Hand-over after the visit to the home-gym dealer

They want a half rack for strength training: a free-standing four-post frame where one person lifts a barbell in front of the front posts, with rests for the bar and safeties below it. Buyers train alone in garages and small studios, dry and indoors. It sells at a middle price, 1,000 a year.

**Bar and plates:** Olympic. Shaft 28 to 29 mm, 1,310 mm between collars, sleeves 50 mm, length 2.2 m. Plates up to 450 mm across, bore 50.5 mm.

**Loads**
- 300 kg bar on the rests, and half as much again without permanent set.
- The safeties must stop that same bar over 400 mm of reach, whether it is lowered or dropped on them.
- Pull-ups by a 140 kg user; grip 28 to 36 mm thick, at least 1,850 mm up.
- 500 kg of plates stored on the rack, even if someone loads only one side.
- Also a place for a spare bar, for belts and chains (15 kg), and for stretch bands high and low.

**Setting:** rests from 500 to 1,350 mm above the floor, safeties down to 550 mm, in steps of 90 mm at most. One person, no tools. The rests and safeties must not wear the bar's knurling.

**Room:** floor space for the rack, without its barbell, 2.1 m wide by 1.7 m deep; ceiling 2.75 m. Many buyers rent, so it must stand safely without floor bolts, but allow them.

**Delivery:** packed flat and built by the owner with ordinary spanners. No piece over 20 kg or 2.4 m long; 160 kg in all, the carrier's limit.

We have the usual gym-equipment shop: welding, machining, tube and sheet work, painting, upholstery and packing. Outside suppliers cover castings, forgings, springs, plastics, rubber, plating and fasteners.

## Design

## What the loads come to

I rate the rack 13 to 20% above the brief: 340 kg on the bar (3,340 N, so 1,670 N a side), a 158 kg user (1,550 N) and 75 kg on each storage post (740 N). Three cases govern:

- **Bar at the tips of the safeties.** It lies 535 mm in front of the front uprights' centres: 1,670 × 0.535 = 0.9 kN·m rocking each side.
- **Storage full on one side.** Four posts, loaded at their ends, put 4 × 740 × 0.345 = 1.0 kN·m on one rear upright.
- **Pull-up at mid-span.**

## Standing up without floor bolts

| Choice | Taken | Rejected | Why |
|---|---|---|---|
| Base | Rails running 693 mm forward of the front uprights' centres | Rails ending under the front uprights | The bar tips the rack with 3,340 × 0.535 = 1.8 kN·m. Its own weight, even if all at the rear uprights, gives 1,450 × 0.63 = 0.9 |
| Frame | Single tubes, bolted | Welded side frames | Two uprights, rail and beam weigh about 35 kg; the limit is 20 |
| Tube wall | 3 mm; 2 mm in rear uprights, posts, side beams and crossbars | 4 mm | Adds about 27 kg on the uprights alone |
| Height setting | Hooked channel on a pin | Closed sleeve with spring plunger | A sleeve can't come off past the pull-up bar, and adds a spring |

The uprights are 75 × 75 mm, at 1,150 mm centres across and 630 mm deep. Over their outer faces they measure 1,225 mm, which leaves 42 mm a side inside the bar's collars. The rails are also 75 mm wide, so one pair of 5 mm foot plates clamps both rail and upright. The outer plate turns out into a 120 mm sole with two ribs and a hole for a floor anchor.

## Joints in hollow tube

Every frame joint uses M12 bolts, mostly in pairs 120 mm apart. At the top, the sideways and fore-and-aft bolts cross inside the same tube, so I set the pairs 20 mm apart in height: 8 mm between shanks, 2 between the sleeves round them.

Without crush sleeves, the tightening torque would depend on what covers the wall: 40 N·m with plates on both walls, 20 under a 37 mm washer, 12 where a small washer lies on bare tube. At 40 N·m (16 kN a bolt) a foot's upright pair would slip at 2 bolts × 2 faces × 16 kN × 0.2 × 60 mm = 770 N·m. I estimate 500 to 700 N·m there with the bar at the tips. That spares too little, so every bolt runs through a sleeve welded into both walls of its tube, 18 mm across with a 2 mm wall, about 3 kg in all. Every bolt then takes 60 N·m (24 kN) on top of its lock nut's running torque, which an ordinary spanner gives, and the pair holds 770 × 60 / 40 = 1,155 N·m. A sleeve sees 24,000 / 100.5 = 239 MPa: S235 would yield, S355 holds.

## Cups and arms that lock by their own weight

Each front upright has 18 holes of 25 mm at 80 mm pitch. A cup or arm is held a quarter turn up, its 23.5 mm pin is pushed through both walls, and it swings down. Its channel then closes round the upright's inner side and back. The channel starts 40 mm below the pin, so when turned level it passes the upright's 37.5 mm half-width. The channel's weight lies to one side of the pin and holds it against the side wall; the rear leg keeps the pin in.

The pin should carry only the downward load. After coating, fore-and-aft play is about 1.2 mm. The pads take up the overhang after 0.4° of tilt in an arm and 0.6° in a cup; the pin would cock in its holes only at 0.9°. The rubber's own give comes on top; in the cup, with 0.3° to spare, it has to be measured under load.

**Arm.** 500 mm long, a 50 × 75 × 3 mm tube. With the load at the tube's very end, the overhang is 1,670 × 0.51 = 0.85 kN·m. The pads resist it 182 mm apart, with about 4.7 kN each. I want twice the rated load at the tip without yield, so the plate is 8 mm and a gusset backs its lower end.

**Cup.** A bar against the lip sits 64 mm out. A bare 65 × 8 mm seat would see 1,670 × 64 / 693 = 154 MPa, and 231 at one and a half times, against a yield of 235. A rib below brings the rated figure to about 40. The lip stands 25 mm above the liner.

## Pull-up bar, plates and small gear

The pull-up bar is 32 mm tube with a 4 mm wall. Taken as simply supported, it sees 1,550 × 1,059 / 4 / 2,199 = 187 MPa, or 280 at one and a half times. S235 would yield; S355 holds.

450 mm plates need a 470 mm post pitch, so four posts fit on each rear upright. A 48 mm post enters the 50.5 mm bore. Loaded at its end, its 2 mm wall sees 740 × 300 / 3,191 = 70 MPa. A rubber collar stops plates clear of the bolt heads.

A fork on the right side beam passes the spare bar's shaft and stops its sleeve; two rod hooks under it take belts and chains. Band pegs sit at the top of the front uprights and on the rails.

## Materials and processes

| Pieces | Material | Process and what it asks |
|---|---|---|
| Rails, uprights, side beams, arm tubes, pull-up bar | S355 tube | Saw; drill all but the pull-up bar: stock sections, square ends |
| Crossbars, posts, lower pegs, peg arms | S235 tube | Saw, drill where bolted; peg arms milled to fit the peg |
| Crush sleeves | S355 drawn tube, 18 × 2 mm | Saw to the width of the frame tube; the countersunk edge of the hole takes the weld, dressed flush |
| Flanges, ribs, gussets, caps, foot plates | S235 plate, 3, 5 and 8 mm | Laser: few thicknesses, rounded corners |
| Band-peg strips | S355 plate, 5 mm | Laser |
| Foot brackets, wrap plates, seats, hanger | S235 plate, 5 and 8 mm | Laser and press brake: inner radius 5 in 5 mm, 12 in 8 mm; a relief slot where a bend ends inside the blank |
| Pins; hooks | S355 bar | Turned, with a spigot and shoulder; bent cold |
| Upper pegs | S235 bar | Turned |
| Bar liners and arm strips | HDPE | Routed from sheet, screw heads sunk 1 mm |
| Channel pads | NBR, 3 mm | Die-cut |
| Floor pads; collars | Natural rubber | Die-cut; moulded |

At 1,000 racks a year, cutting the steel from files, with welding jigs, needs no press tools. Only the collar gets a mould. Steel units are MIG-welded, then powder-coated; plastic and rubber go on afterwards.

Bought: 54 M12 bolts with lock nuts and washers, M5 countersunk screws, M5 rivet nuts.

## Building it at home

1. Lay down the rails; add foot brackets, inner plates and bottom crossbar.
2. Stand the rear uprights, then the front ones, between their plates.
3. Add the top crossbar.
4. Add side beams with upper pegs, then pull-up bar and lower pegs.
5. Add hanger and posts; tighten from the base up.
6. Hook in arms and cups.

## Check against the brief

The model that follows doesn't yet have the buffers and stronger arms that a dropped bar calls for; they must be in before its release.

| Target | Verdict |
|---|---|
| 300 kg on rests, and 1.5 times | To be tested; the seat has margin by calculation |
| Safeties, bar lowered, 400 mm reach | Reach met, about 470 mm. Strength not shown: spread evenly, the plate sees 93 MPa at 340 kg and 187 at twice that, but its rear leg bears at the upper edge, where the peak must be worked out, then tested |
| Safeties, bar dropped | Missed: the full bar dropped from a height would bend the arms. They need a rubber buffer under the strip, whose screw heads must stay below its face as the rubber gives, and a stronger tube and plate, worked out for a drop height set with the dealer and drop-tested on the whole rack |
| 140 kg pull-up | Bar strength met; a swinging user to be tested |
| Grip | Met: 32 mm, underside at 2,054 mm |
| 500 kg of plates | Room and post strength met for 600 kg; joints on the 2 mm rear uprights to be tested |
| One side loaded | Won't tip: 300 kg × 0.19 m against 148 kg × 0.73 m; joints to be tested |
| Spare bar, belts, bands | Places provided; 15 kg on one hook gives 147 × 70 / 98 = 105 MPa, which S355 holds; band pull to be tested. With the hanger in the beam's front pair of holes, 450 mm plates on a bar racked hard back would touch the spare bar; it sits one hole further back, which clears them |
| Rests 500 to 1,350 mm | Met only with the arms off: 335 to 1,535. Above arms in their lowest hole, rests start at 655. To ask the dealer: must the two settings below that have safeties too, though the brief takes these only down to 550? |
| Safeties down to 550 mm | Met: 473 |
| Steps of 90 mm, no tools | Met: 80, by hand; one person can lift an arm, at about 8 kg |
| Knurling not worn | Met under the bar by HDPE, and behind it in the cups; the cup's lip and the arm's back and end plates are only painted, to be tested |
| Floor 2.1 × 1.7 m | Met: 1.84 × 1.51, or 1.55 deep with 450 mm plates stored |
| Ceiling 2.75 m | Met: frame 2,158 mm; the spare bar needs about 2,490 while lifted over the fork's tips |
| No floor bolts needed | Met for resting loads: the bar stays 135 mm inside the front pads' edge. Tipping by a swinging user, a band's pull or a dropped or hard-racked bar is still to be worked out |
| 20 kg and 2.4 m a piece | Met: an upright is about 14 kg and 2.1 m |
| Packed flat, ordinary spanners | Comes apart for packing, but the pack is still to be laid out; spanners fit, and 300 N on a 250 mm one gives 75 N·m: 60 for the bolt and up to about 15 for the lock nut's running torque |
| 160 kg in all | Not settled: the rack is about 148 kg. With 3 mm walls throughout it would be about 165, and I won't thin the 8 mm wrap plates; so rear uprights, posts, side beams and crossbars have 2 mm walls, at no more than 1,020 / 5.6 = 182 MPa, in the top crossbar. Stronger arms and packing, neither of them counted yet, must fit in the 12 kg this leaves |
| Middle price | Not costed; to be priced at 1,000 a year before release |

Weak spots I accept:
- Bolts of 105 and 115 mm lie between standard lengths and must be ordered specially.
- The foot plates block the lowest holes: cups can use 16 and arms 15 of the 18.

Still open: cups and arms have no latch beyond their own weight. They need one, unless a test shows that no knock from the bar can swing them up and out.

design.py (build123d, millimetres) builds the pieces and their assembly, and ends with product, the parts list, where each made piece names the folder of its shop programs. Its other words: bodies: what moves as one, the first standing still; joins: how the copies of a body hold; joints: a tree, each at 0 in the pose drawn; stops: copies that meet at the end of a range; order: each copy with the way it comes from, and how far; show: about six seconds of the product at work; carries: the load of its use; yearly: how many are made in a year; spec: the ratings, loads, sizes and flows of such a product.

FILE: design.py
"""Half rack: a bolted frame of welded, powder-coated steel units, with two J-cups and two safety arms."""
from collections import defaultdict
from math import acos, asin, atan2, cos, degrees, hypot, radians, sin

from build123d import *



# Stock
TUBE, NARROW, CORNER = 75, 50, 5        # sides and corner radius of the box tubes
WALL, THIN_WALL = 3, 2                  # thin in rear uprights, posts, side beams and crossbars
CAP, PLATE, THICK = 3, 5, 8             # steel plate
EDGE_R = 5                              # corners of plates and liners
PLATE_BEND, THICK_BEND = 5, 12          # inner bend radii for S235
CAP_INSET = 1                           # leaves a corner for the weld
RIB_TIP, RIB_CLIP = 5, 8                # blunt tips of a rib; its clipped corner clears a bend or a bead
WELD_PLAY = 0.4                         # round bright bar or drawn tube that is welded into a plate

# Bolts and screws: DIN 931 and DIN 985 M12, ISO 7089 and 7093 washers, ISO 10642 M5.
# Each bolt stands two pitches or more out of its nut, whose insert locks it. The bolts cross hollow tube inside welded sleeves,
# so all are tightened by 60 N m (24 kN) beyond the insert's own running torque.
BOLT, BOLT_HOLE, BOLT_PITCH = 12, 13.5, 120
BOLT_PAIR = (-BOLT_PITCH / 2, BOLT_PITCH / 2)
SLEEVE_D, SLEEVE_WALL, SLEEVE_EDGE = 18, 2, 1  # the countersunk edge of a sleeve's hole takes the weld, which is dressed flush
SLEEVE_HOLE = SLEEVE_D + WELD_PLAY
BOLT_THREAD, THREAD_L = 1.75, 30
HEX, HEAD_H, NUT_H, NUT_HEX_H = 19, 7.5, 12, 8
WASHER_BORE, WASHER_D, WASHER_T, LARGE_WASHER_D, LARGE_WASHER_T = 13, 24, 2.5, 37, 3
SCREW, SCREW_HOLE, SCREW_HEAD, SCREW_KEY, SCREW_SOCKET = 5, 5.5, 11.2, 3, 2.2
CUP_SCREW_L, ARM_SCREW_L = 12, 20       # into tapped plate, and into rivet nuts; both with threadlocker
SCREW_SINK = 1                          # heads lie under the face that the bar touches
COUNTERSINK = SCREW_HEAD + 2 * SCREW_SINK
RIVET_D, RIVET_HEAD, RIVET_HEAD_T, RIVET_L, RIVET_NECK, RIVET_THREAD = 6.9, 7.9, 0.6, 11.9, 5.6, 5.5  # M5 rivet nut
RIVET_HOLE, RIVET_SINK = 7, 0.9         # its head lies sunk in the tube's wall
RIVET_COUNTERSINK = RIVET_HEAD + 2 * RIVET_SINK

# Frame: x from the middle, y from the front uprights, z from the floor
SPAN, DEPTH = 1150, 630                 # centres of the uprights
PAD_W, PAD_L, PAD_T, PAD_Y = 70, 80, 5, (-630, 730)  # rubber pads under the rails
RAIL_Z, RAIL_FRONT, RAIL_REAR, RAIL_VENT = PAD_T + NARROW / 2, -690, 810, 8
SPARE_Y = (-570, -510)                  # for an optional attachment
UPRIGHT_FOOT, UPRIGHT_TOP = PAD_T + NARROW, 2155
FOOT_Z, BEAM_Z, BAR_Z = 165, 2050, 2070  # middles of the bolt pairs; the two at the top pass each other
PIN_HOLE, FIRST_HOLE, HOLE_PITCH, HOLE_COUNT = 25, 310, 80, 18
PIN_HOLE_EDGE = 0.5                     # each wall is drilled from outside and its edge broken
PIN_HOLES = [FIRST_HOLE + i * HOLE_PITCH for i in range(HOLE_COUNT)]
FLANGE_W, FLANGE_H = 70, 150
BOTTOM_FLANGE_L = 170
BEAM_PITCH = 60
BEAM_HOLES = [i * BEAM_PITCH for i in range(-3, 4)]
BEAM_END, TOP_END, BOTTOM_END = (DEPTH - TUBE) / 2 - THICK, (SPAN - TUBE) / 2 - THICK, (SPAN - TUBE) / 2 - PLATE - THICK
BAR_D = 32
BAR_WALL, BAR_END = 4, TOP_END + THICK / 2  # the pull-up bar ends halfway through its flanges

# Feet
FOOT_W, FOOT_KNEE, FOOT_H = 180, 60, 240
SOLE_L, SOLE_W, ANCHOR = 120, 100, 100  # floor flange, and its hole for a floor anchor
FOOT_RIB_L, FOOT_RIB_H, FOOT_RIB_X, FOOT_RIB_HOLE, FOOT_RIB_HOLE_AT = 95, 65, 32.5, 25, (28, 19)
RAIL_BOLTS = [(x, RAIL_Z) for x in BOLT_PAIR]
UPRIGHT_BOLTS = [(0, FOOT_Z + y) for y in BOLT_PAIR]

# Storage posts, for Olympic plates with a bore of 50.5
POST_D, POST_L, POST_Z, POST_PITCH, POST_COUNT = 48, 300, 345, 470, 4
POST_HEIGHTS = [POST_Z + i * POST_PITCH for i in range(POST_COUNT)]
COLLAR_D, COLLAR_L, COLLAR_R = 76, 25, 3
COLLAR_BORE, COLLAR_RECESS_D, COLLAR_RECESS = 46, 62, 8  # stretched 4% on the post, and covers its weld

# Band pegs
PEG_D, PEG_CHAMFER, PEG_VENT = 25, 1, 6
PEG_WALL = 2.5
LOWER_PEG_Y, LOWER_PEG_L, LOWER_PEG_X, STOP_W = -280, 60, (-50, 50), 35
STRIP_L, STRIP_BOLTS = 210, (-90, 90)
UPPER_PEG_L, UPPER_PEG_IN, DISC_D = 150, 30, 48  # the peg begins 30 inside the arm's middle
PEG_RISE, PEG_REACH, COPE_LAND, NOTCH_D = 25, 255, 5, 8
PEG_GUSSET_L, PEG_GUSSET_H, PEG_GUSSET_X = 200, 50, 17

# Bar hanger: the fork passes a 28 to 29 mm shaft and stops a 50 mm sleeve
HANGER_W, HANGER_L, HANGER_H, HANGER_DROP = 90, 175, 60, 35
HANGER_TIP = 32                         # long enough to lie across the die
HANGER_BOLTS = (-BEAM_PITCH / 2, BEAM_PITCH / 2)
HANGER_HOLES = BEAM_HOLES[1:3]          # so far back that the spare bar clears the plates on a racked bar
FORK_W, FORK_AT = 35, 122
HANGER_RIB_L, HANGER_RIB_H = 60, 27
HOOK_D, HOOK_CHAMFER, HOOK_X, HOOK_AT = 10, 1, (-25, 25), HANGER_L / 2
HOOK_DROP, HOOK_RUN, HOOK_ANGLE = 90, 70, 70
HOOK_BEND, HOOK_TIP = 15, 31            # centre-line radius, and a tip that the bender can grip

CUP_HOLE, ARM_HOLE = 10, 4              # the holes that they hang in; the foot plates keep cups above hole 2, arms above hole 3
PIN_D, PIN_CHAMFER = PIN_HOLE - 1.5, 3  # so loose that the channel bears before the pin cocks in its holes
PIN_L = 94                              # passes both walls of the upright
SPIGOT_HOLE, WELD_CONE = 18, 26         # the countersink round the pin's spigot takes the weld, which is dressed flush
SPIGOT_D, SPIGOT_CHAMFER = SPIGOT_HOLE - 0.2, 1  # the shoulder behind it sets the pin square to the plate
FRONT_PLAY, SIDE_PLAY, REAR_PLAY = 0.5, 1, 1  # between the pads and the upright
WRAP_PAD_W, WRAP_PAD_H, WRAP_PAD_T = 55, 95, 3  # pads on all three faces of the channel spread its load and spare the paint
WRAP_PAD_DROP, WRAP_PAD_INSET = 115, 5  # middle of the rear pad; the others end inside the plate's edge
WRAP_DROP, WINDOW_D = 40, 30            # the channel's top and the window's middle lie below the pin
WRAP_SIDE = TUBE / 2 + SIDE_PLAY + WRAP_PAD_T + THICK
WRAP_DEPTH = 2 * (THICK + WRAP_PAD_T) + FRONT_PLAY + TUBE + REAR_PLAY
RELIEF_AT = (WRAP_SIDE - THICK - THICK_BEND, THICK / 2 - WRAP_DROP)  # round end of the slot that frees the front bend
SWING, PULL = 90, 110                   # frees the channel; draws the pin out
FULL_SWING = degrees(atan2(WRAP_DROP, WRAP_SIDE) + acos(TUBE / 2 / hypot(WRAP_DROP, WRAP_SIDE)))  # the channel's top meets the upright
LINER, LINER_GAP = 8, 1                 # plastic that the bar lies on; the gap between a cup's two liners
CUP_W, CUP_TOP, CUP_BOTTOM = 65, 35, 180
SEAT_DROP, SEAT_L, LIP_L, LIP_ANGLE = 151, 81, 42, 80  # underside of the seat; outside lengths to the corner
BACK_LINER_H = CUP_TOP + SEAT_DROP - THICK - LINER - LINER_GAP
SEAT_LINER_L, SEAT_LINER_BEVEL = 62, 5  # runs on under a bar that lies against the lip; bevelled below for the bend
CUP_RIB_L = 62                          # ends before the lip's bend
SCREW_X, BACK_SCREW_Y, SEAT_SCREW_Y = (-20, 20), (20, -90), 39
BACK_SCREWS = [(x, y) for x in SCREW_X for y in BACK_SCREW_Y]
SEAT_SCREWS = [(x, SEAT_SCREW_Y) for x in SCREW_X]
CUP_RIB_H = CUP_BOTTOM - SEAT_DROP
ARM_W, ARM_TOP, ARM_BOTTOM, ARM_DROP, ARM_L = 70, 30, 255, 122.5, 500
ARM_GUSSET_L, ARM_GUSSET_H = 285, 92
END_W, END_H, END_RISE = 60, 120, 17.5
ARM_STRIP_W, ARM_SCREW_PITCH = 45, 150
ARM_STRIP_L = 484                       # clears the beads at both ends of the tube
ARM_SCREWS = [(0, ARM_L / 2 + i * ARM_SCREW_PITCH) for i in (-1.5, -0.5, 0.5, 1.5)]


def pair(middle):
    return [middle + offset for offset in BOLT_PAIR]


RAIL_HOLES = [*(LOWER_PEG_Y + y for y in STRIP_BOLTS), *pair(0), *pair(DEPTH)]
FRONT_SIDE_HOLES = pair(FOOT_Z) + pair(BAR_Z)
REAR_SIDE_HOLES = FRONT_SIDE_HOLES + [z for height in POST_HEIGHTS for z in pair(height)]
FLANGE_BOLTS = [(0, y) for y in BOLT_PAIR]


# Shapes that several pieces share

def box_tube(w, h, start, end, along_x=(), along_y=(), sleeves_x=(), sleeves_y=(), wall=WALL):
    """A box tube along z, with holes for bare bolts and for sleeves through both walls."""
    with BuildPart() as tube:
        with BuildSketch(Plane.XY.offset(start)):
            RectangleRounded(w, h, CORNER)
            RectangleRounded(w - 2 * wall, h - 2 * wall, CORNER - wall, mode=Mode.SUBTRACT)
        extrude(amount=end - start)
        for plane, stations in ((Plane.YZ, along_x), (Plane.XZ, along_y)):
            for z in stations:
                with Locations(plane * Pos(0, z)):
                    Hole(BOLT_HOLE / 2)
        for plane, across, stations in ((Plane.YZ, w, sleeves_x), (Plane.XZ, h, sleeves_y)):
            for face in (plane, -plane):
                for z in stations:
                    with Locations(Pos(0, 0, z) * face.offset(across / 2).location):
                        CounterSinkHole(SLEEVE_HOLE / 2, SLEEVE_HOLE / 2 + SLEEVE_EDGE, wall, 90)
    return tube.part


def round_tube(d, wall, start, end):
    with BuildPart() as tube:
        with BuildSketch(Plane.XY.offset(start)):
            Circle(d / 2)
            Circle(d / 2 - wall, mode=Mode.SUBTRACT)
        extrude(amount=end - start)
    return tube.part


def rod(d, length, edge):
    with BuildPart() as bar:
        with BuildSketch():
            Circle(d / 2)
        extrude(amount=length)
        chamfer(bar.edges().filter_by(GeomType.CIRCLE), edge)
    return bar.part


def plate(w, h, thickness, holes=(), d=BOLT_HOLE, corner=EDGE_R):
    with BuildPart() as flat:
        with BuildSketch():
            RectangleRounded(w, h, corner)
        extrude(amount=thickness)
        for spot in holes:
            with Locations(spot):
                Hole(d / 2)
    return flat.part


def disc(d, bore, thickness):
    return round_tube(d, (d - bore) / 2, 0, thickness)


def rib(length, height, thickness, clip=RIB_CLIP):
    """A triangular rib, with its clipped corner at the origin."""
    with BuildPart() as flat:
        with BuildSketch():
            Polygon((clip, 0), (length, 0), (length, RIB_TIP), (RIB_TIP, height), (0, height), (0, clip), align=None)
        extrude(amount=thickness / 2, both=True)
    return flat.part


def bent_section(outside, thickness, radius, side):
    """The section of a bent plate, from the corners of its outer face."""
    with BuildSketch() as section:
        with BuildLine():
            FilletPolyline(*outside, radius=radius + thickness)
            offset(amount=thickness, side=side)
        make_face()
    return section.sketch


def liner(w, length, middle, screws):
    with BuildPart() as flat:
        with BuildSketch():
            with Locations((0, middle)):
                RectangleRounded(w, length, EDGE_R)
        extrude(amount=LINER)
        with Locations(*[(x, y, LINER) for x, y in screws]):
            CounterSinkHole(SCREW_HOLE / 2, COUNTERSINK / 2, counter_sink_angle=90)
    return flat.part


def foot_outline():
    with BuildSketch() as outline:
        Polygon((-FOOT_W / 2, 0), (FOOT_W / 2, 0), (FOOT_W / 2, FOOT_KNEE), (TUBE / 2, FOOT_H),
                (-TUBE / 2, FOOT_H), (-FOOT_W / 2, FOOT_KNEE), align=None)
        fillet(outline.vertices().filter_by_position(Axis.Y, FOOT_KNEE, FOOT_H), EDGE_R)
        with Locations(*RAIL_BOLTS, *UPRIGHT_BOLTS):
            Circle(BOLT_HOLE / 2, mode=Mode.SUBTRACT)
    return outline.sketch


def relief():
    with BuildSketch() as slot:
        SlotCenterPoint((WRAP_SIDE, RELIEF_AT[1]), RELIEF_AT, THICK)
    return slot.sketch


def wrap_plate(hand, w, top, bottom, screws=()):
    """The back plate of a cup or an arm; its channel goes round the upright on the side of hand."""
    with BuildPart() as wrap:
        with BuildSketch(Plane.XZ.offset(WRAP_DROP)):
            corners = (-w / 2, 0), (WRAP_SIDE, 0), (WRAP_SIDE, -WRAP_DEPTH), (-w / 2, -WRAP_DEPTH)
            add(bent_section(corners, THICK, THICK_BEND, Side.RIGHT))
        extrude(amount=bottom - WRAP_DROP)
        with BuildSketch():
            with Locations((0, top)):
                Rectangle(w, top + WRAP_DROP, align=(Align.CENTER, Align.MAX))
            add(relief(), mode=Mode.SUBTRACT)
        extrude(amount=-THICK)
        across = wrap.edges().filter_by(Axis.Z)
        fillet(across.group_by(Axis.X)[0] + across.group_by(Axis.Y)[-1].sort_by(Axis.X)[1:], EDGE_R)
        CounterSinkHole(SPIGOT_HOLE / 2, WELD_CONE / 2, THICK, 90)
        for spot, d in [((0, -WRAP_DROP), WINDOW_D), *[(s, SCREW) for s in screws]]:
            with Locations(spot):
                Hole(d / 2, THICK)
        if hand < 0:
            mirror(about=Plane.YZ, mode=Mode.REPLACE)
    return wrap.part


def front_pad(top, bottom):
    """The pad behind a back plate: forked round the pin, and open at the window."""
    with BuildPart() as pad:
        with BuildSketch():
            with Locations((0, (top - bottom) / 2)):
                RectangleRounded(WRAP_PAD_W, top + bottom - 2 * WRAP_PAD_INSET, EDGE_R)
            SlotCenterPoint((0, top), (0, 0), PIN_HOLE, mode=Mode.SUBTRACT)
        extrude(amount=WRAP_PAD_T)
        with Locations((0, -WRAP_DROP)):
            Hole(WINDOW_D / 2)
    return pad.part


# Frame

def make_rail():
    return box_tube(TUBE, NARROW, RAIL_FRONT, RAIL_REAR, along_x=SPARE_Y, sleeves_x=RAIL_HOLES)


def make_sleeve():
    return round_tube(SLEEVE_D, SLEEVE_WALL, -TUBE / 2, TUBE / 2)


def make_short_sleeve():
    return round_tube(SLEEVE_D, SLEEVE_WALL, -NARROW / 2, NARROW / 2)


def make_rail_cap():
    return plate(TUBE - 2 * CAP_INSET, NARROW - 2 * CAP_INSET, CAP, [(0, 0)], RAIL_VENT, CORNER - CAP_INSET)


def make_floor_pad():
    return plate(PAD_W, PAD_L, PAD_T)


def make_front_upright():
    with BuildPart() as upright:
        add(box_tube(TUBE, TUBE, UPRIGHT_FOOT, UPRIGHT_TOP, sleeves_x=FRONT_SIDE_HOLES, sleeves_y=pair(BEAM_Z)))
        for wall in (Plane.XZ, -Plane.XZ):  # the rear wall has the same holes
            with Locations(*[Pos(0, 0, z) * wall.offset(TUBE / 2).location for z in PIN_HOLES]):
                CounterSinkHole(PIN_HOLE / 2, PIN_HOLE / 2 + PIN_HOLE_EDGE, WALL, 90)
    return upright.part


def make_rear_upright():
    return box_tube(TUBE, TUBE, UPRIGHT_FOOT, UPRIGHT_TOP, sleeves_x=REAR_SIDE_HOLES, sleeves_y=pair(BEAM_Z), wall=THIN_WALL)


def make_upright_cap():
    return plate(TUBE - 2 * CAP_INSET, TUBE - 2 * CAP_INSET, CAP, corner=CORNER - CAP_INSET)


def make_foot_plate():
    with BuildPart() as foot:
        with BuildSketch() as outline:
            add(foot_outline())
            split(bisect_by=Plane.XZ.offset(-PAD_T), keep=Keep.BOTTOM)  # ends level with the rail
            fillet(outline.vertices().group_by(Axis.Y)[0], EDGE_R)
        extrude(amount=PLATE)
    return foot.part


def make_foot_bracket():
    with BuildPart() as bracket:
        with BuildSketch(Plane.YZ):
            add(bent_section([(FOOT_H, 0), (0, 0), (0, SOLE_L)], PLATE, PLATE_BEND, Side.RIGHT))
        extrude(amount=FOOT_W / 2, both=True)
        extrude(foot_outline(), amount=SOLE_L, mode=Mode.INTERSECT)
        with BuildSketch(Plane.XZ) as sole:
            heel = PLATE + PLATE_BEND
            Polygon((-FOOT_W / 2, 0), (FOOT_W / 2, 0), (FOOT_W / 2, heel), (SOLE_W / 2, SOLE_L),
                    (-SOLE_W / 2, SOLE_L), (-FOOT_W / 2, heel), align=None)
            fillet(sole.vertices().group_by(Axis.Y)[-1], EDGE_R)
            with Locations((0, ANCHOR)):
                Circle(BOLT_HOLE / 2, mode=Mode.SUBTRACT)
        extrude(amount=-FOOT_H, mode=Mode.INTERSECT)
    return bracket.part


def make_foot_rib():
    with BuildPart() as flat:
        add(rib(FOOT_RIB_L, FOOT_RIB_H, PLATE))
        with Locations(FOOT_RIB_HOLE_AT):
            Hole(FOOT_RIB_HOLE / 2)
    return flat.part


def make_bottom_crossbar():
    return box_tube(TUBE, NARROW, -BOTTOM_END, BOTTOM_END, along_x=BOLT_PAIR, wall=THIN_WALL)


def make_bottom_flange():
    return plate(BOTTOM_FLANGE_L, NARROW, THICK, [(x, 0) for x in (0, *BOLT_PAIR)])


def make_top_crossbar():
    return box_tube(NARROW, NARROW, -TOP_END, TOP_END, along_y=BOLT_PAIR, wall=THIN_WALL)


def make_side_beam():
    return box_tube(NARROW, TUBE, -BEAM_END, BEAM_END, along_x=BEAM_HOLES, sleeves_x=HANGER_HOLES, wall=THIN_WALL)


def make_flange():
    return plate(FLANGE_W, FLANGE_H, THICK, [(0, 0), *FLANGE_BOLTS])  # the middle hole drains the tube


def make_pull_up_bar():
    return round_tube(BAR_D, BAR_WALL, -BAR_END, BAR_END)


def make_bar_flange():
    with BuildPart() as flange:
        add(plate(FLANGE_W, FLANGE_H, THICK, FLANGE_BOLTS))
        Hole((BAR_D + WELD_PLAY) / 2)
    return flange.part


# Storage and band pegs

def make_post():
    return round_tube(POST_D, THIN_WALL, 0, POST_L - CAP)


def make_post_cap():
    return disc(POST_D - 2 * CAP_INSET, BOLT_HOLE, CAP)


def make_collar():
    with BuildPart() as collar:
        add(disc(COLLAR_D, COLLAR_BORE, COLLAR_L))
        fillet(collar.faces().sort_by(Axis.Z)[-1].outer_wire().edges(), COLLAR_R)
        with BuildSketch(Plane.XZ):
            Polygon((0, 0), (COLLAR_RECESS_D / 2, 0), (COLLAR_BORE / 2, COLLAR_RECESS), (0, COLLAR_RECESS), align=None)
        revolve(mode=Mode.SUBTRACT)
    return collar.part


def make_peg_strip():
    return plate(STRIP_L, NARROW, PLATE, [(x, 0) for x in STRIP_BOLTS])


def make_lower_peg():
    return round_tube(PEG_D, PEG_WALL, 0, LOWER_PEG_L)


def make_peg_stop():
    return plate(STOP_W, STOP_W, PLATE, [(0, 0)], PEG_VENT)


def make_peg_flange():
    return plate(FLANGE_W, FLANGE_H, THICK, FLANGE_BOLTS)


def make_peg_arm():
    with BuildPart() as arm:
        add(box_tube(NARROW, PEG_D, 0, PEG_REACH - COPE_LAND))
        with Locations(Plane.YZ * Pos(0, PEG_REACH)):  # coped to the peg
            Hole(PEG_D / 2)
        with BuildSketch(Plane.XZ):  # vent notches in the top wall
            with Locations((0, 0), (0, PEG_REACH - COPE_LAND)):
                Circle(NOTCH_D / 2)
        extrude(amount=-PEG_D, mode=Mode.SUBTRACT)
    return arm.part


def make_peg_gusset():
    return rib(PEG_GUSSET_L, PEG_GUSSET_H, PLATE)


def make_upper_peg():
    return rod(PEG_D, UPPER_PEG_L, PEG_CHAMFER)


def make_peg_disc():
    return disc(DISC_D, PEG_VENT, CAP)

def make_hanger():
    with BuildPart() as hanger:
        with BuildSketch(Plane.YZ):
            add(bent_section([(0, HANGER_H), (0, 0), (HANGER_L, 0), (HANGER_L, HANGER_TIP)], THICK, THICK_BEND, Side.LEFT))
        extrude(amount=HANGER_W / 2, both=True)
        with BuildSketch():
            SlotCenterPoint((0, HANGER_L), (0, FORK_AT), FORK_W)
            with Locations(*[(x, HOOK_AT) for x in HOOK_X]):
                Circle((HOOK_D + WELD_PLAY) / 2)
        extrude(amount=HANGER_H, mode=Mode.SUBTRACT)
        *_, tips, back = hanger.edges().filter_by(Axis.Y).group_by(Axis.Z)
        fillet(tips + back, EDGE_R)
        with Locations(*[Plane.XZ * Pos(x, HANGER_DROP) for x in HANGER_BOLTS]):
            Hole(BOLT_HOLE / 2, THICK)
    return hanger.part


def make_hanger_rib():
    return rib(HANGER_RIB_L, HANGER_RIB_H, THICK, THICK_BEND)


def make_hook():
    with BuildPart() as hook:
        with BuildLine(Plane.YZ):
            tip = (-HOOK_RUN - HOOK_TIP * cos(radians(HOOK_ANGLE)), -HOOK_DROP + HOOK_TIP * sin(radians(HOOK_ANGLE)))
            FilletPolyline((0, 0), (0, -HOOK_DROP), (-HOOK_RUN, -HOOK_DROP), tip, radius=HOOK_BEND)
        with BuildSketch():
            Circle(HOOK_D / 2)
        sweep()
        chamfer([end.edge() for end in hook.faces().filter_by(GeomType.PLANE)], HOOK_CHAMFER)
    return hook.part


# J-cups and safety arms

def make_pin():
    with BuildPart() as pin:
        for d, length in ((PIN_D, PIN_L - THICK), (SPIGOT_D, PIN_L)):
            with BuildSketch():
                Circle(d / 2)
            extrude(amount=length)
        chamfer(pin.edges().sort_by(Axis.Z)[0], PIN_CHAMFER)
        chamfer(pin.edges().sort_by(Axis.Z)[-1], SPIGOT_CHAMFER)
    return pin.part


def make_wrap_pad():
    return plate(WRAP_PAD_W, WRAP_PAD_H, WRAP_PAD_T)


def make_cup_pad():
    return front_pad(CUP_TOP, CUP_BOTTOM)


def make_arm_pad():
    return front_pad(ARM_TOP, ARM_BOTTOM)


def make_left_cup_plate():
    return wrap_plate(1, CUP_W, CUP_TOP, CUP_BOTTOM, BACK_SCREWS)

def make_right_cup_plate():
    return wrap_plate(-1, CUP_W, CUP_TOP, CUP_BOTTOM, BACK_SCREWS)


def make_cup_seat():
    with BuildPart() as seat:
        with BuildSketch(Plane.YZ):
            lip = (SEAT_L + LIP_L * cos(radians(LIP_ANGLE)), LIP_L * sin(radians(LIP_ANGLE)))
            add(bent_section([(0, 0), (SEAT_L, 0), lip], THICK, THICK_BEND, Side.LEFT))
        extrude(amount=CUP_W / 2, both=True)
        fillet(seat.faces().sort_by(Axis.Z)[-1].edges().sort_by(SortBy.LENGTH)[:2], EDGE_R)
        with Locations(*SEAT_SCREWS):
            Hole(SCREW / 2)
    return seat.part


def make_cup_rib():
    return rib(CUP_RIB_L, CUP_RIB_H, THICK)


def make_back_liner():
    with BuildPart() as back:
        add(liner(CUP_W, BACK_LINER_H, CUP_TOP - BACK_LINER_H / 2, BACK_SCREWS))
        with Locations((0, -WRAP_DROP)):
            Hole(WINDOW_D / 2)
    return back.part


def make_seat_liner():
    with BuildPart() as seat:
        add(liner(CUP_W, SEAT_LINER_L, LINER + SEAT_LINER_L / 2, SEAT_SCREWS))
        with BuildSketch(Plane.YZ):
            end = LINER + SEAT_LINER_L
            Polygon((end - SEAT_LINER_BEVEL, 0), (end, 0), (end, SEAT_LINER_BEVEL), align=None)
        extrude(amount=CUP_W / 2, both=True, mode=Mode.SUBTRACT)
    return seat.part


def make_left_arm_plate():
    return wrap_plate(1, ARM_W, ARM_TOP, ARM_BOTTOM)


def make_right_arm_plate():
    return wrap_plate(-1, ARM_W, ARM_TOP, ARM_BOTTOM)


def make_arm_tube():
    with BuildPart() as tube:
        add(box_tube(NARROW, TUBE, 0, ARM_L))
        with Locations(*[Plane.ZX.offset(TUBE / 2) * Pos(z, x) for x, z in ARM_SCREWS]):
            CounterSinkHole(RIVET_HOLE / 2, RIVET_COUNTERSINK / 2, WALL, 90)
    return tube.part


def make_arm_gusset():
    return rib(ARM_GUSSET_L, ARM_GUSSET_H, PLATE)


def make_arm_end():
    return plate(END_W, END_H, PLATE)


def make_arm_strip():
    return liner(ARM_STRIP_W, ARM_STRIP_L, ARM_L / 2, ARM_SCREWS)


# Bought parts

def hexagon(height):
    with BuildPart() as prism:
        with BuildSketch():
            RegularPolygon(HEX / 2, 6, major_radius=False)
        extrude(amount=height)
        add(rod(HEX + 3, height, 1.6), mode=Mode.INTERSECT)
    return prism.part


def make_bolt(length):
    with BuildPart() as bolt:
        add(hexagon(HEAD_H))
        Cylinder(BOLT / 2, length, align=(Align.CENTER, Align.CENTER, Align.MAX))
        chamfer(bolt.edges().sort_by(Axis.Z)[0], 0.6)
    return bolt.part


def make_lock_nut():
    with BuildPart() as nut:
        add(hexagon(NUT_HEX_H))
        add(rod(HEX - 1, NUT_H, 1))
        Hole(BOLT / 2)
    return nut.part


def make_screw(length):
    with BuildPart() as screw:
        with BuildSketch(Plane.XZ):
            Polygon((0, 0), (0, -length), (SCREW / 2, -length), (SCREW / 2, (SCREW - SCREW_HEAD) / 2), (SCREW_HEAD / 2, 0), align=None)
        revolve()
        with BuildSketch():
            RegularPolygon(SCREW_KEY / 2, 6, major_radius=False)
        extrude(amount=-SCREW_SOCKET, mode=Mode.SUBTRACT)
    return screw.part


def make_rivet_nut():
    with BuildPart() as nut:
        add(round_tube(RIVET_D, (RIVET_D - SCREW) / 2, -RIVET_L, 0))  # drawn before its neck is folded
        add(disc(RIVET_HEAD, SCREW, RIVET_HEAD_T))
        with Locations((0, 0, RIVET_HEAD_T)):
            Hole(RIVET_NECK / 2, RIVET_HEAD_T + RIVET_L - RIVET_THREAD)
    return nut.part


# Where the copies stand, how they are joined, and the order in which they go together

X, Y, Z = Vector(1, 0, 0), Vector(0, 1, 0), Vector(0, 0, 1)
SIDES = {"left": -1, "right": 1}
places, bodies = defaultdict(list), {"frame": []}
joins, joints, stops, order = [], [], [], []


def facing(origin, out):
    """A frame on an upright face: y points up and z out of the face."""
    return Plane(origin, x_dir=Z.cross(out), z_dir=out).location


def lying(height):
    """In a frame from facing: a piece that lies level, with its y pointing out."""
    return Plane((0, height, 0), x_dir=-X, z_dir=Y).location


def standing(x, y, z=0, up=1):
    """In a frame from facing: a rib that stands on a level face, or hangs under it."""
    return Plane((x, y, z), x_dir=Z, z_dir=-up * X).location


def side_face(side, y, z, inner=False):
    out = -side if inner else side
    return facing((side * SPAN / 2 + out * TUBE / 2, y, z), out * X)


def way_of(frame, way=Z):
    return (Rot(*frame.orientation) * Pos(way)).position


def put(piece, frames, way, travel=60, steps=order):
    """Places copies of a piece in one step, and returns their names."""
    names = [f"{piece}-{len(places[piece]) + i + 1}" for i in range(len(frames))]
    places[piece] += frames
    steps.append({"put": names, "from": way, "travel": travel})
    return names


class Unit:
    """Pieces that are put together on the bench and then fitted as one; all welds are MIG."""

    def __init__(self, name, frame):
        self.name, self.frame, self.steps = name, frame, []

    def add(self, piece, at=Pos(), to=(), way=Z, by="weld", travel=100):
        name, = put(piece, [self.frame * at], way_of(self.frame, way), travel, self.steps)
        joins.extend([name, other, by] for other in to)
        return name

    def sleeve(self, piece, tube, along_x, along_y=()):
        """Welds sleeves into a tube, flush with its walls."""
        for stations, turn, way in ((along_x, Rot(0, 90, 0), X), (along_y, Rot(90, 0, 0), Y)):
            for z in stations:
                self.add(piece, Pos(0, 0, z) * turn, [tube], way)

    def line(self, piece, at, screw, spots):
        """Screws a liner on, after coating."""
        face = self.frame * at
        put(piece, [face], Z, 250, self.steps)
        put(screw, [face * Pos(x, y, LINER - SCREW_SINK) for x, y in spots], way_of(face), 100, self.steps)

    def fit(self, way, travel=100, **more):
        order.append({"group": self.name, "steps": self.steps})
        order.append({"put": ["@" + self.name], "from": way, "travel": travel, **more})


def bolt_up(face, spots, proud, grip, length, large=False):
    """Bolts that go in at a face, with their heads proud of it, each with two washers and a lock nut."""
    out = way_of(face)
    heads = [face * Pos(x, y, proud) for x, y in spots]
    tails = [head * Pos(0, 0, -grip) * Rot(180, 0, 0) for head in heads]
    put("Large washer" if large else "Washer", heads, out)
    put(f"Bolt {length}", [head * Pos(0, 0, LARGE_WASHER_T if large else WASHER_T) for head in heads], out, length + 30)
    put("Washer", tails, -out, 30)
    put("Lock nut", [tail * Pos(0, 0, WASHER_T) for tail in tails], -out, 30)


def beam(name, piece, frame, end, flange, sleeves=()):
    """A tube with a flange at each end, lowered into its place."""
    unit = Unit(name, frame)
    tube = unit.add(piece)
    unit.sleeve("Short sleeve", tube, sleeves)
    unit.add(flange, Pos(0, 0, end), [tube])
    unit.add(flange, Pos(0, 0, -end - THICK), [tube], -Z)
    unit.fit(Z, 300)


def hooked_in(name, side, hole, back_plate):
    """The part that a cup and an arm have in common."""
    unit = Unit(name, facing((side * SPAN / 2, -TUBE / 2 - FRONT_PLAY - WRAP_PAD_T - THICK, PIN_HOLES[hole - 1]), -Y))
    back = unit.add(back_plate)
    unit.add("Pin", Pos(0, 0, -PIN_L), [back], -Z)
    return unit, back


def hang(unit, side, back, pad, bottom):
    """Pushed in by its pin a quarter turn up, it swings down until its side pad meets the upright, and is then locked in."""
    unit.add(pad, Pos(0, 0, -THICK - WRAP_PAD_T), [back], -Y, "glue", travel=300)
    on_leg = Pos(0, -WRAP_PAD_DROP, THICK - WRAP_DEPTH)
    on_web = Pos(-side * (WRAP_SIDE - THICK), WRAP_PAD_INSET + WRAP_PAD_H / 2 - bottom, -WRAP_DEPTH / 2) * Rot(0, side * 90, 0)
    _, web = (unit.add("Wrap pad", at, [back], side * X, "glue") for at in (on_leg, on_web))
    pin = unit.frame.position
    ends = [int(angle * 10) / 10 for angle in (-degrees(asin(SIDE_PLAY / bottom)), FULL_SWING)]
    unit.fit(-Y, PULL, turn={"at": pin, "axis": side * Y, "angle": SWING})
    bodies[unit.name] = [name for step in unit.steps for name in step["put"]]
    joints.append({"name": unit.name, "type": "turn-slide", "on": "frame", "moves": unit.name, "at": pin, "axis": -Y, "about": side * Y,
                   "range": {"turn": ends, "slide": [0, PULL]}, "comes_out": True, "holds_by": "hand",
                   "after": {unit.name + ".turn": SWING}})  # only the slide waits for the turn
    stops.extend({"joint": unit.name + ".turn", "at": end, "between": [piece, f"Front upright-{1 if side < 0 else 2}"]}
                 for end, piece in zip(ends, (web, back)))


# Base
for hand, side in SIDES.items():
    unit = Unit(f"{hand} rail", facing((side * SPAN / 2, 0, RAIL_Z), Y))
    tube = unit.add("Rail")
    unit.sleeve("Sleeve", tube, RAIL_HOLES)
    unit.add("Rail cap", Pos(0, 0, RAIL_REAR), [tube])
    unit.add("Rail cap", Pos(0, 0, RAIL_FRONT - CAP), [tube], -Z)
    for y in PAD_Y:
        unit.add("Floor pad", lying(-RAIL_Z) * Pos(0, y), [tube], -Y, "glue")
    unit.fit(Z)
    for y in (0, DEPTH):
        unit = Unit(f"{hand} foot {y}", side_face(side, y, 0))
        bracket = unit.add("Foot bracket")
        for x in (-FOOT_RIB_X, FOOT_RIB_X):
            unit.add("Foot rib", standing(x, PLATE, PLATE), [bracket], travel=130)
        unit.fit(side * X)
        put("Foot plate", [side_face(side, y, 0, inner=True)], -side * X)

beam("bottom crossbar", "Bottom crossbar", facing((0, DEPTH, RAIL_Z), X), BOTTOM_END, "Bottom flange")
for side in SIDES.values():
    bolt_up(side_face(side, DEPTH, 0), RAIL_BOLTS, PLATE, TUBE + 2 * PLATE + THICK, 115)
    bolt_up(side_face(side, 0, 0), RAIL_BOLTS, PLATE, TUBE + 2 * PLATE, 110)

for piece, y, side_holes in (("Rear upright", DEPTH, REAR_SIDE_HOLES), ("Front upright", 0, FRONT_SIDE_HOLES)):
    for hand, side in SIDES.items():
        unit = Unit(f"{hand} {piece.lower()}", Pos(side * SPAN / 2, y))
        tube = unit.add(piece)
        unit.sleeve("Sleeve", tube, side_holes, pair(BEAM_Z))
        unit.add("Upright cap", Pos(0, 0, UPRIGHT_TOP), [tube])
        unit.fit(Z, 250)
        bolt_up(side_face(side, y, 0), UPRIGHT_BOLTS, PLATE, TUBE + 2 * PLATE, 110)

# Top frame and band pegs
beam("top crossbar", "Top crossbar", facing((0, DEPTH, BAR_Z), X), TOP_END, "Flange")
for side in SIDES.values():
    bolt_up(side_face(side, DEPTH, BAR_Z), FLANGE_BOLTS, 0, TUBE + THICK, 105, large=True)

for hand, side in SIDES.items():
    beam(f"{hand} side beam", "Side beam", facing((side * SPAN / 2, DEPTH / 2, BEAM_Z), Y), BEAM_END, "Flange", HANGER_HOLES)
    bolt_up(facing((side * SPAN / 2, DEPTH + TUBE / 2, BEAM_Z), Y), FLANGE_BOLTS, 0, TUBE + THICK, 105, large=True)
    unit = Unit(f"{hand} upper peg", facing((side * SPAN / 2, -TUBE / 2 - THICK, BEAM_Z), -Y))
    flange = unit.add("Peg flange", Pos(0, 0, -THICK))
    arm = unit.add("Peg arm", Pos(0, PEG_RISE), [flange])
    for x in (-PEG_GUSSET_X, PEG_GUSSET_X):
        unit.add("Peg gusset", standing(x, PEG_RISE - PEG_D / 2, up=-1), [flange, arm], -Y)
    along_peg = Pos(-side * UPPER_PEG_IN, PEG_RISE, PEG_REACH) * Rot(0, side * 90, 0)
    peg = unit.add("Upper peg", along_peg, [arm])
    unit.add("Peg disc", along_peg * Pos(0, 0, UPPER_PEG_L), [peg], side * X)
    unit.fit(-Y)
    bolt_up(unit.frame, FLANGE_BOLTS, 0, TUBE + 2 * THICK, 115)

beam("pull-up bar", "Pull-up bar", facing((0, 0, BAR_Z), X), TOP_END, "Bar flange")
for hand, side in SIDES.items():
    bolt_up(side_face(side, 0, BAR_Z), FLANGE_BOLTS, 0, TUBE + THICK, 105, large=True)
    unit = Unit(f"{hand} lower pegs", side_face(side, LOWER_PEG_Y, RAIL_Z))
    strip = unit.add("Peg strip")
    for x in LOWER_PEG_X:
        peg = unit.add("Lower peg", Pos(x, 0, PLATE), [strip])
        unit.add("Peg stop", Pos(x, 0, PLATE + LOWER_PEG_L), [peg])
    unit.fit(side * X)
    bolt_up(unit.frame, [(x, 0) for x in STRIP_BOLTS], PLATE, TUBE + PLATE, 105)

# Bar hanger on the right side beam, and storage posts
unit = Unit("hanger", facing((SPAN / 2 + NARROW / 2, DEPTH / 2 + sum(HANGER_HOLES) / 2, BEAM_Z), X))
fork = unit.add("Hanger", lying(-HANGER_DROP))
unit.add("Hanger rib", standing(0, THICK - HANGER_DROP, THICK), [fork], Y)
for x in HOOK_X:
    unit.add("Hook", lying(THICK - HANGER_DROP) * Pos(x, HOOK_AT), [fork], -Y)
unit.fit(X, 150)
bolt_up(unit.frame * Rot(0, 180, 0), [(x, 0) for x in HANGER_BOLTS], NARROW, NARROW + THICK, 80)

for hand, side in SIDES.items():
    for z in POST_HEIGHTS:
        unit = Unit(f"{hand} post {z}", side_face(side, DEPTH, z))
        post = unit.add("Post", Pos(0, 0, THICK), [unit.add("Flange")])
        unit.add("Post cap", Pos(0, 0, THICK + POST_L - CAP), [post])
        unit.add("Collar", Pos(0, 0, THICK), [post], by="press", travel=POST_L + 20)
        unit.fit(side * X)
        bolt_up(unit.frame, FLANGE_BOLTS, THICK, TUBE + THICK, 110)

# Safety arms and J-cups
for hand, side in SIDES.items():
    unit, back = hooked_in(f"{hand} arm", side, ARM_HOLE, f"{hand.title()} arm plate")
    tube = unit.add("Arm tube", Pos(0, -ARM_DROP), [back])
    unit.add("Arm gusset", standing(0, -ARM_DROP - TUBE / 2, up=-1), [back, tube], -Y)
    unit.add("Arm end", Pos(0, END_RISE - ARM_DROP, ARM_L), [tube])
    top = lying(TUBE / 2 - ARM_DROP)
    for x, y in ARM_SCREWS:
        unit.add("Rivet nut", top * Pos(x, y, -RIVET_SINK), [tube], Y, "crimp")
    unit.line("Arm strip", top, "Arm screw", ARM_SCREWS)
    hang(unit, side, back, "Arm pad", ARM_BOTTOM)

    unit, back = hooked_in(f"{hand} cup", side, CUP_HOLE, f"{hand.title()} cup plate")
    seat = unit.add("Cup seat", lying(-SEAT_DROP), [back])
    unit.add("Cup rib", standing(0, -SEAT_DROP, up=-1), [back, seat], -Y)
    unit.line("Back liner", Pos(), "Cup screw", BACK_SCREWS)
    unit.line("Seat liner", lying(THICK - SEAT_DROP), "Cup screw", SEAT_SCREWS)
    hang(unit, side, back, "Cup pad", CUP_BOTTOM)


def copies(piece, shape):
    return [at * shape for at in places[piece]]


if __name__ == "__main__":
    assembly = Compound(children=[
        *copies("Rail", make_rail()),  # Rail
        *copies("Sleeve", make_sleeve()),  # Sleeve
        *copies("Short sleeve", make_short_sleeve()),  # Short sleeve
        *copies("Rail cap", make_rail_cap()),  # Rail cap
        *copies("Floor pad", make_floor_pad()),  # Floor pad
        *copies("Front upright", make_front_upright()),  # Front upright
        *copies("Rear upright", make_rear_upright()),  # Rear upright
        *copies("Upright cap", make_upright_cap()),  # Upright cap
        *copies("Foot plate", make_foot_plate()),  # Foot plate
        *copies("Foot bracket", make_foot_bracket()),  # Foot bracket
        *copies("Foot rib", make_foot_rib()),  # Foot rib
        *copies("Bottom crossbar", make_bottom_crossbar()),  # Bottom crossbar
        *copies("Bottom flange", make_bottom_flange()),  # Bottom flange
        *copies("Top crossbar", make_top_crossbar()),  # Top crossbar
        *copies("Side beam", make_side_beam()),  # Side beam
        *copies("Flange", make_flange()),  # Flange
        *copies("Pull-up bar", make_pull_up_bar()),  # Pull-up bar
        *copies("Bar flange", make_bar_flange()),  # Bar flange
        *copies("Post", make_post()),  # Post
        *copies("Post cap", make_post_cap()),  # Post cap
        *copies("Collar", make_collar()),  # Collar
        *copies("Peg strip", make_peg_strip()),  # Peg strip
        *copies("Lower peg", make_lower_peg()),  # Lower peg
        *copies("Peg stop", make_peg_stop()),  # Peg stop
        *copies("Peg flange", make_peg_flange()),  # Peg flange
        *copies("Peg arm", make_peg_arm()),  # Peg arm
        *copies("Peg gusset", make_peg_gusset()),  # Peg gusset
        *copies("Upper peg", make_upper_peg()),  # Upper peg
        *copies("Peg disc", make_peg_disc()),  # Peg disc
        *copies("Hanger", make_hanger()),  # Hanger
        *copies("Hanger rib", make_hanger_rib()),  # Hanger rib
        *copies("Hook", make_hook()),  # Hook
        *copies("Pin", make_pin()),  # Pin
        *copies("Wrap pad", make_wrap_pad()),  # Wrap pad
        *copies("Cup pad", make_cup_pad()),  # Cup pad
        *copies("Arm pad", make_arm_pad()),  # Arm pad
        *copies("Left cup plate", make_left_cup_plate()),  # Left cup plate
        *copies("Right cup plate", make_right_cup_plate()),  # Right cup plate

        *copies("Cup seat", make_cup_seat()),  # Cup seat
        *copies("Cup rib", make_cup_rib()),  # Cup rib
        *copies("Back liner", make_back_liner()),  # Back liner
        *copies("Seat liner", make_seat_liner()),  # Seat liner
        *copies("Left arm plate", make_left_arm_plate()),  # Left arm plate
        *copies("Right arm plate", make_right_arm_plate()),  # Right arm plate
        *copies("Arm tube", make_arm_tube()),  # Arm tube
        *copies("Arm gusset", make_arm_gusset()),  # Arm gusset
        *copies("Arm end", make_arm_end()),  # Arm end
        *copies("Arm strip", make_arm_strip()),  # Arm strip
        *copies("Bolt 80", make_bolt(80)),  # Bolt 80
        *copies("Bolt 105", make_bolt(105)),  # Bolt 105
        *copies("Bolt 110", make_bolt(110)),  # Bolt 110
        *copies("Bolt 115", make_bolt(115)),  # Bolt 115
        *copies("Lock nut", make_lock_nut()),  # Lock nut
        *copies("Washer", disc(WASHER_D, WASHER_BORE, WASHER_T)),  # Washer
        *copies("Large washer", disc(LARGE_WASHER_D, WASHER_BORE, LARGE_WASHER_T)),  # Large washer
        *copies("Cup screw", make_screw(CUP_SCREW_L)),  # Cup screw
        *copies("Arm screw", make_screw(ARM_SCREW_L)),  # Arm screw
        *copies("Rivet nut", make_rivet_nut()),  # Rivet nut
    ])

BARBELL, LIFTER, PLATES = 3340, 1550, 740  # newtons: 340 kg, 158 kg, and 75 kg a post
STEEL, STRONG_STEEL, POWDER = "mild steel S235", "structural steel S355", "dark grey paint"
BOUGHT = {
    **{f"Bolt {length}": {"bought": f"hexagon bolt DIN 931 M12x{length}, class 8.8", "finish": "zinc steel", "material": "steel",
                          "threads": [{"male": True, "d": BOLT, "pitch": BOLT_THREAD, "from": [0, 0, THREAD_L - length], "to": [0, 0, -length]}]}
       for length in (80, 105, 110, 115)},
    "Lock nut": {"bought": "nylon-insert lock nut DIN 985 M12", "finish": "zinc steel", "material": "steel",
                 "threads": [{"male": False, "d": BOLT, "pitch": BOLT_THREAD, "from": [0, 0, 0], "to": [0, 0, NUT_H]}]},
    "Washer": {"bought": "ISO7089 M12"},
    "Large washer": {"bought": "large or penny washer ISO7093 M12, 37 x 3, zinc steel", "finish": "zinc steel", "material": "mild steel"},
    "Cup screw": {"bought": f"ISO10642 M{SCREW}x{CUP_SCREW_L}"},
    "Arm screw": {"bought": f"ISO10642 M{SCREW}x{ARM_SCREW_L}"},
    "Rivet nut": {"bought": "blind rivet nut M5, reduced head, sheet 0.5-3, steel", "finish": "zinc steel", "material": "steel",
                  "threads": [{"male": False, "d": SCREW, "pitch": 0.8, "from": [0, 0, RIVET_THREAD - RIVET_L], "to": [0, 0, -RIVET_L]}]},
}
MATERIALS = {
    **dict.fromkeys(["Rail", "Front upright", "Rear upright", "Side beam", "Arm tube", "Pull-up bar", "Peg strip", "Hook", "Pin",
                     "Sleeve", "Short sleeve"],
                    {"material": STRONG_STEEL, "finish": POWDER}),
    **dict.fromkeys(["Back liner", "Seat liner", "Arm strip"], {"material": "HDPE", "finish": "black plastic"}),
    **dict.fromkeys(["Collar", "Floor pad"], {"material": "rubber NR", "finish": "black rubber"}),
    **dict.fromkeys(["Wrap pad", "Cup pad", "Arm pad"], {"material": "rubber NBR", "finish": "black rubber"}),  # hard sheet, 90 Shore A
}


def all_of(piece):
    return [f"{piece}-{i + 1}" for i in range(len(places[piece]))]


def move(hooks, motion, value):
    return {"move": {f"{hand} {hook}.{motion}": value for hand in SIDES for hook in hooks}, "seconds": 1}

product = {
    "name": "Half rack",
    "yearly": 1000,
    "pieces": {piece: BOUGHT.get(piece) or {"folder": piece.lower().replace(" ", "_").replace("-", "_"),
                                            **MATERIALS.get(piece, {"material": STEEL, "finish": POWDER})} for piece in places},
    "bodies": bodies,
    "joins": joins,
    "joints": joints,
    "stops": stops,
    "order": order,
    "show": [move(["cup", "arm"], "turn", SWING), move(["cup", "arm"], "slide", PULL),
             move(["arm"], "slide", 0), move(["arm"], "turn", 0), move(["cup"], "slide", 0), move(["cup"], "turn", 0)],
    # The bar lies on cups or arms, and the liners pass its weight straight to the steel under them.
    "carries": [{"on": all_of("Seat liner"), "newtons": BARBELL}, {"on": all_of("Arm strip"), "newtons": BARBELL},
                {"on": all_of("Pull-up bar"), "newtons": LIFTER}, {"on": all_of("Post"), "newtons": 2 * POST_COUNT * PLATES}],
    "spec": {"size": [SPAN + TUBE + 2 * (THICK + POST_L), RAIL_REAR - RAIL_FRONT + 2 * CAP, UPRIGHT_TOP + CAP]},
}
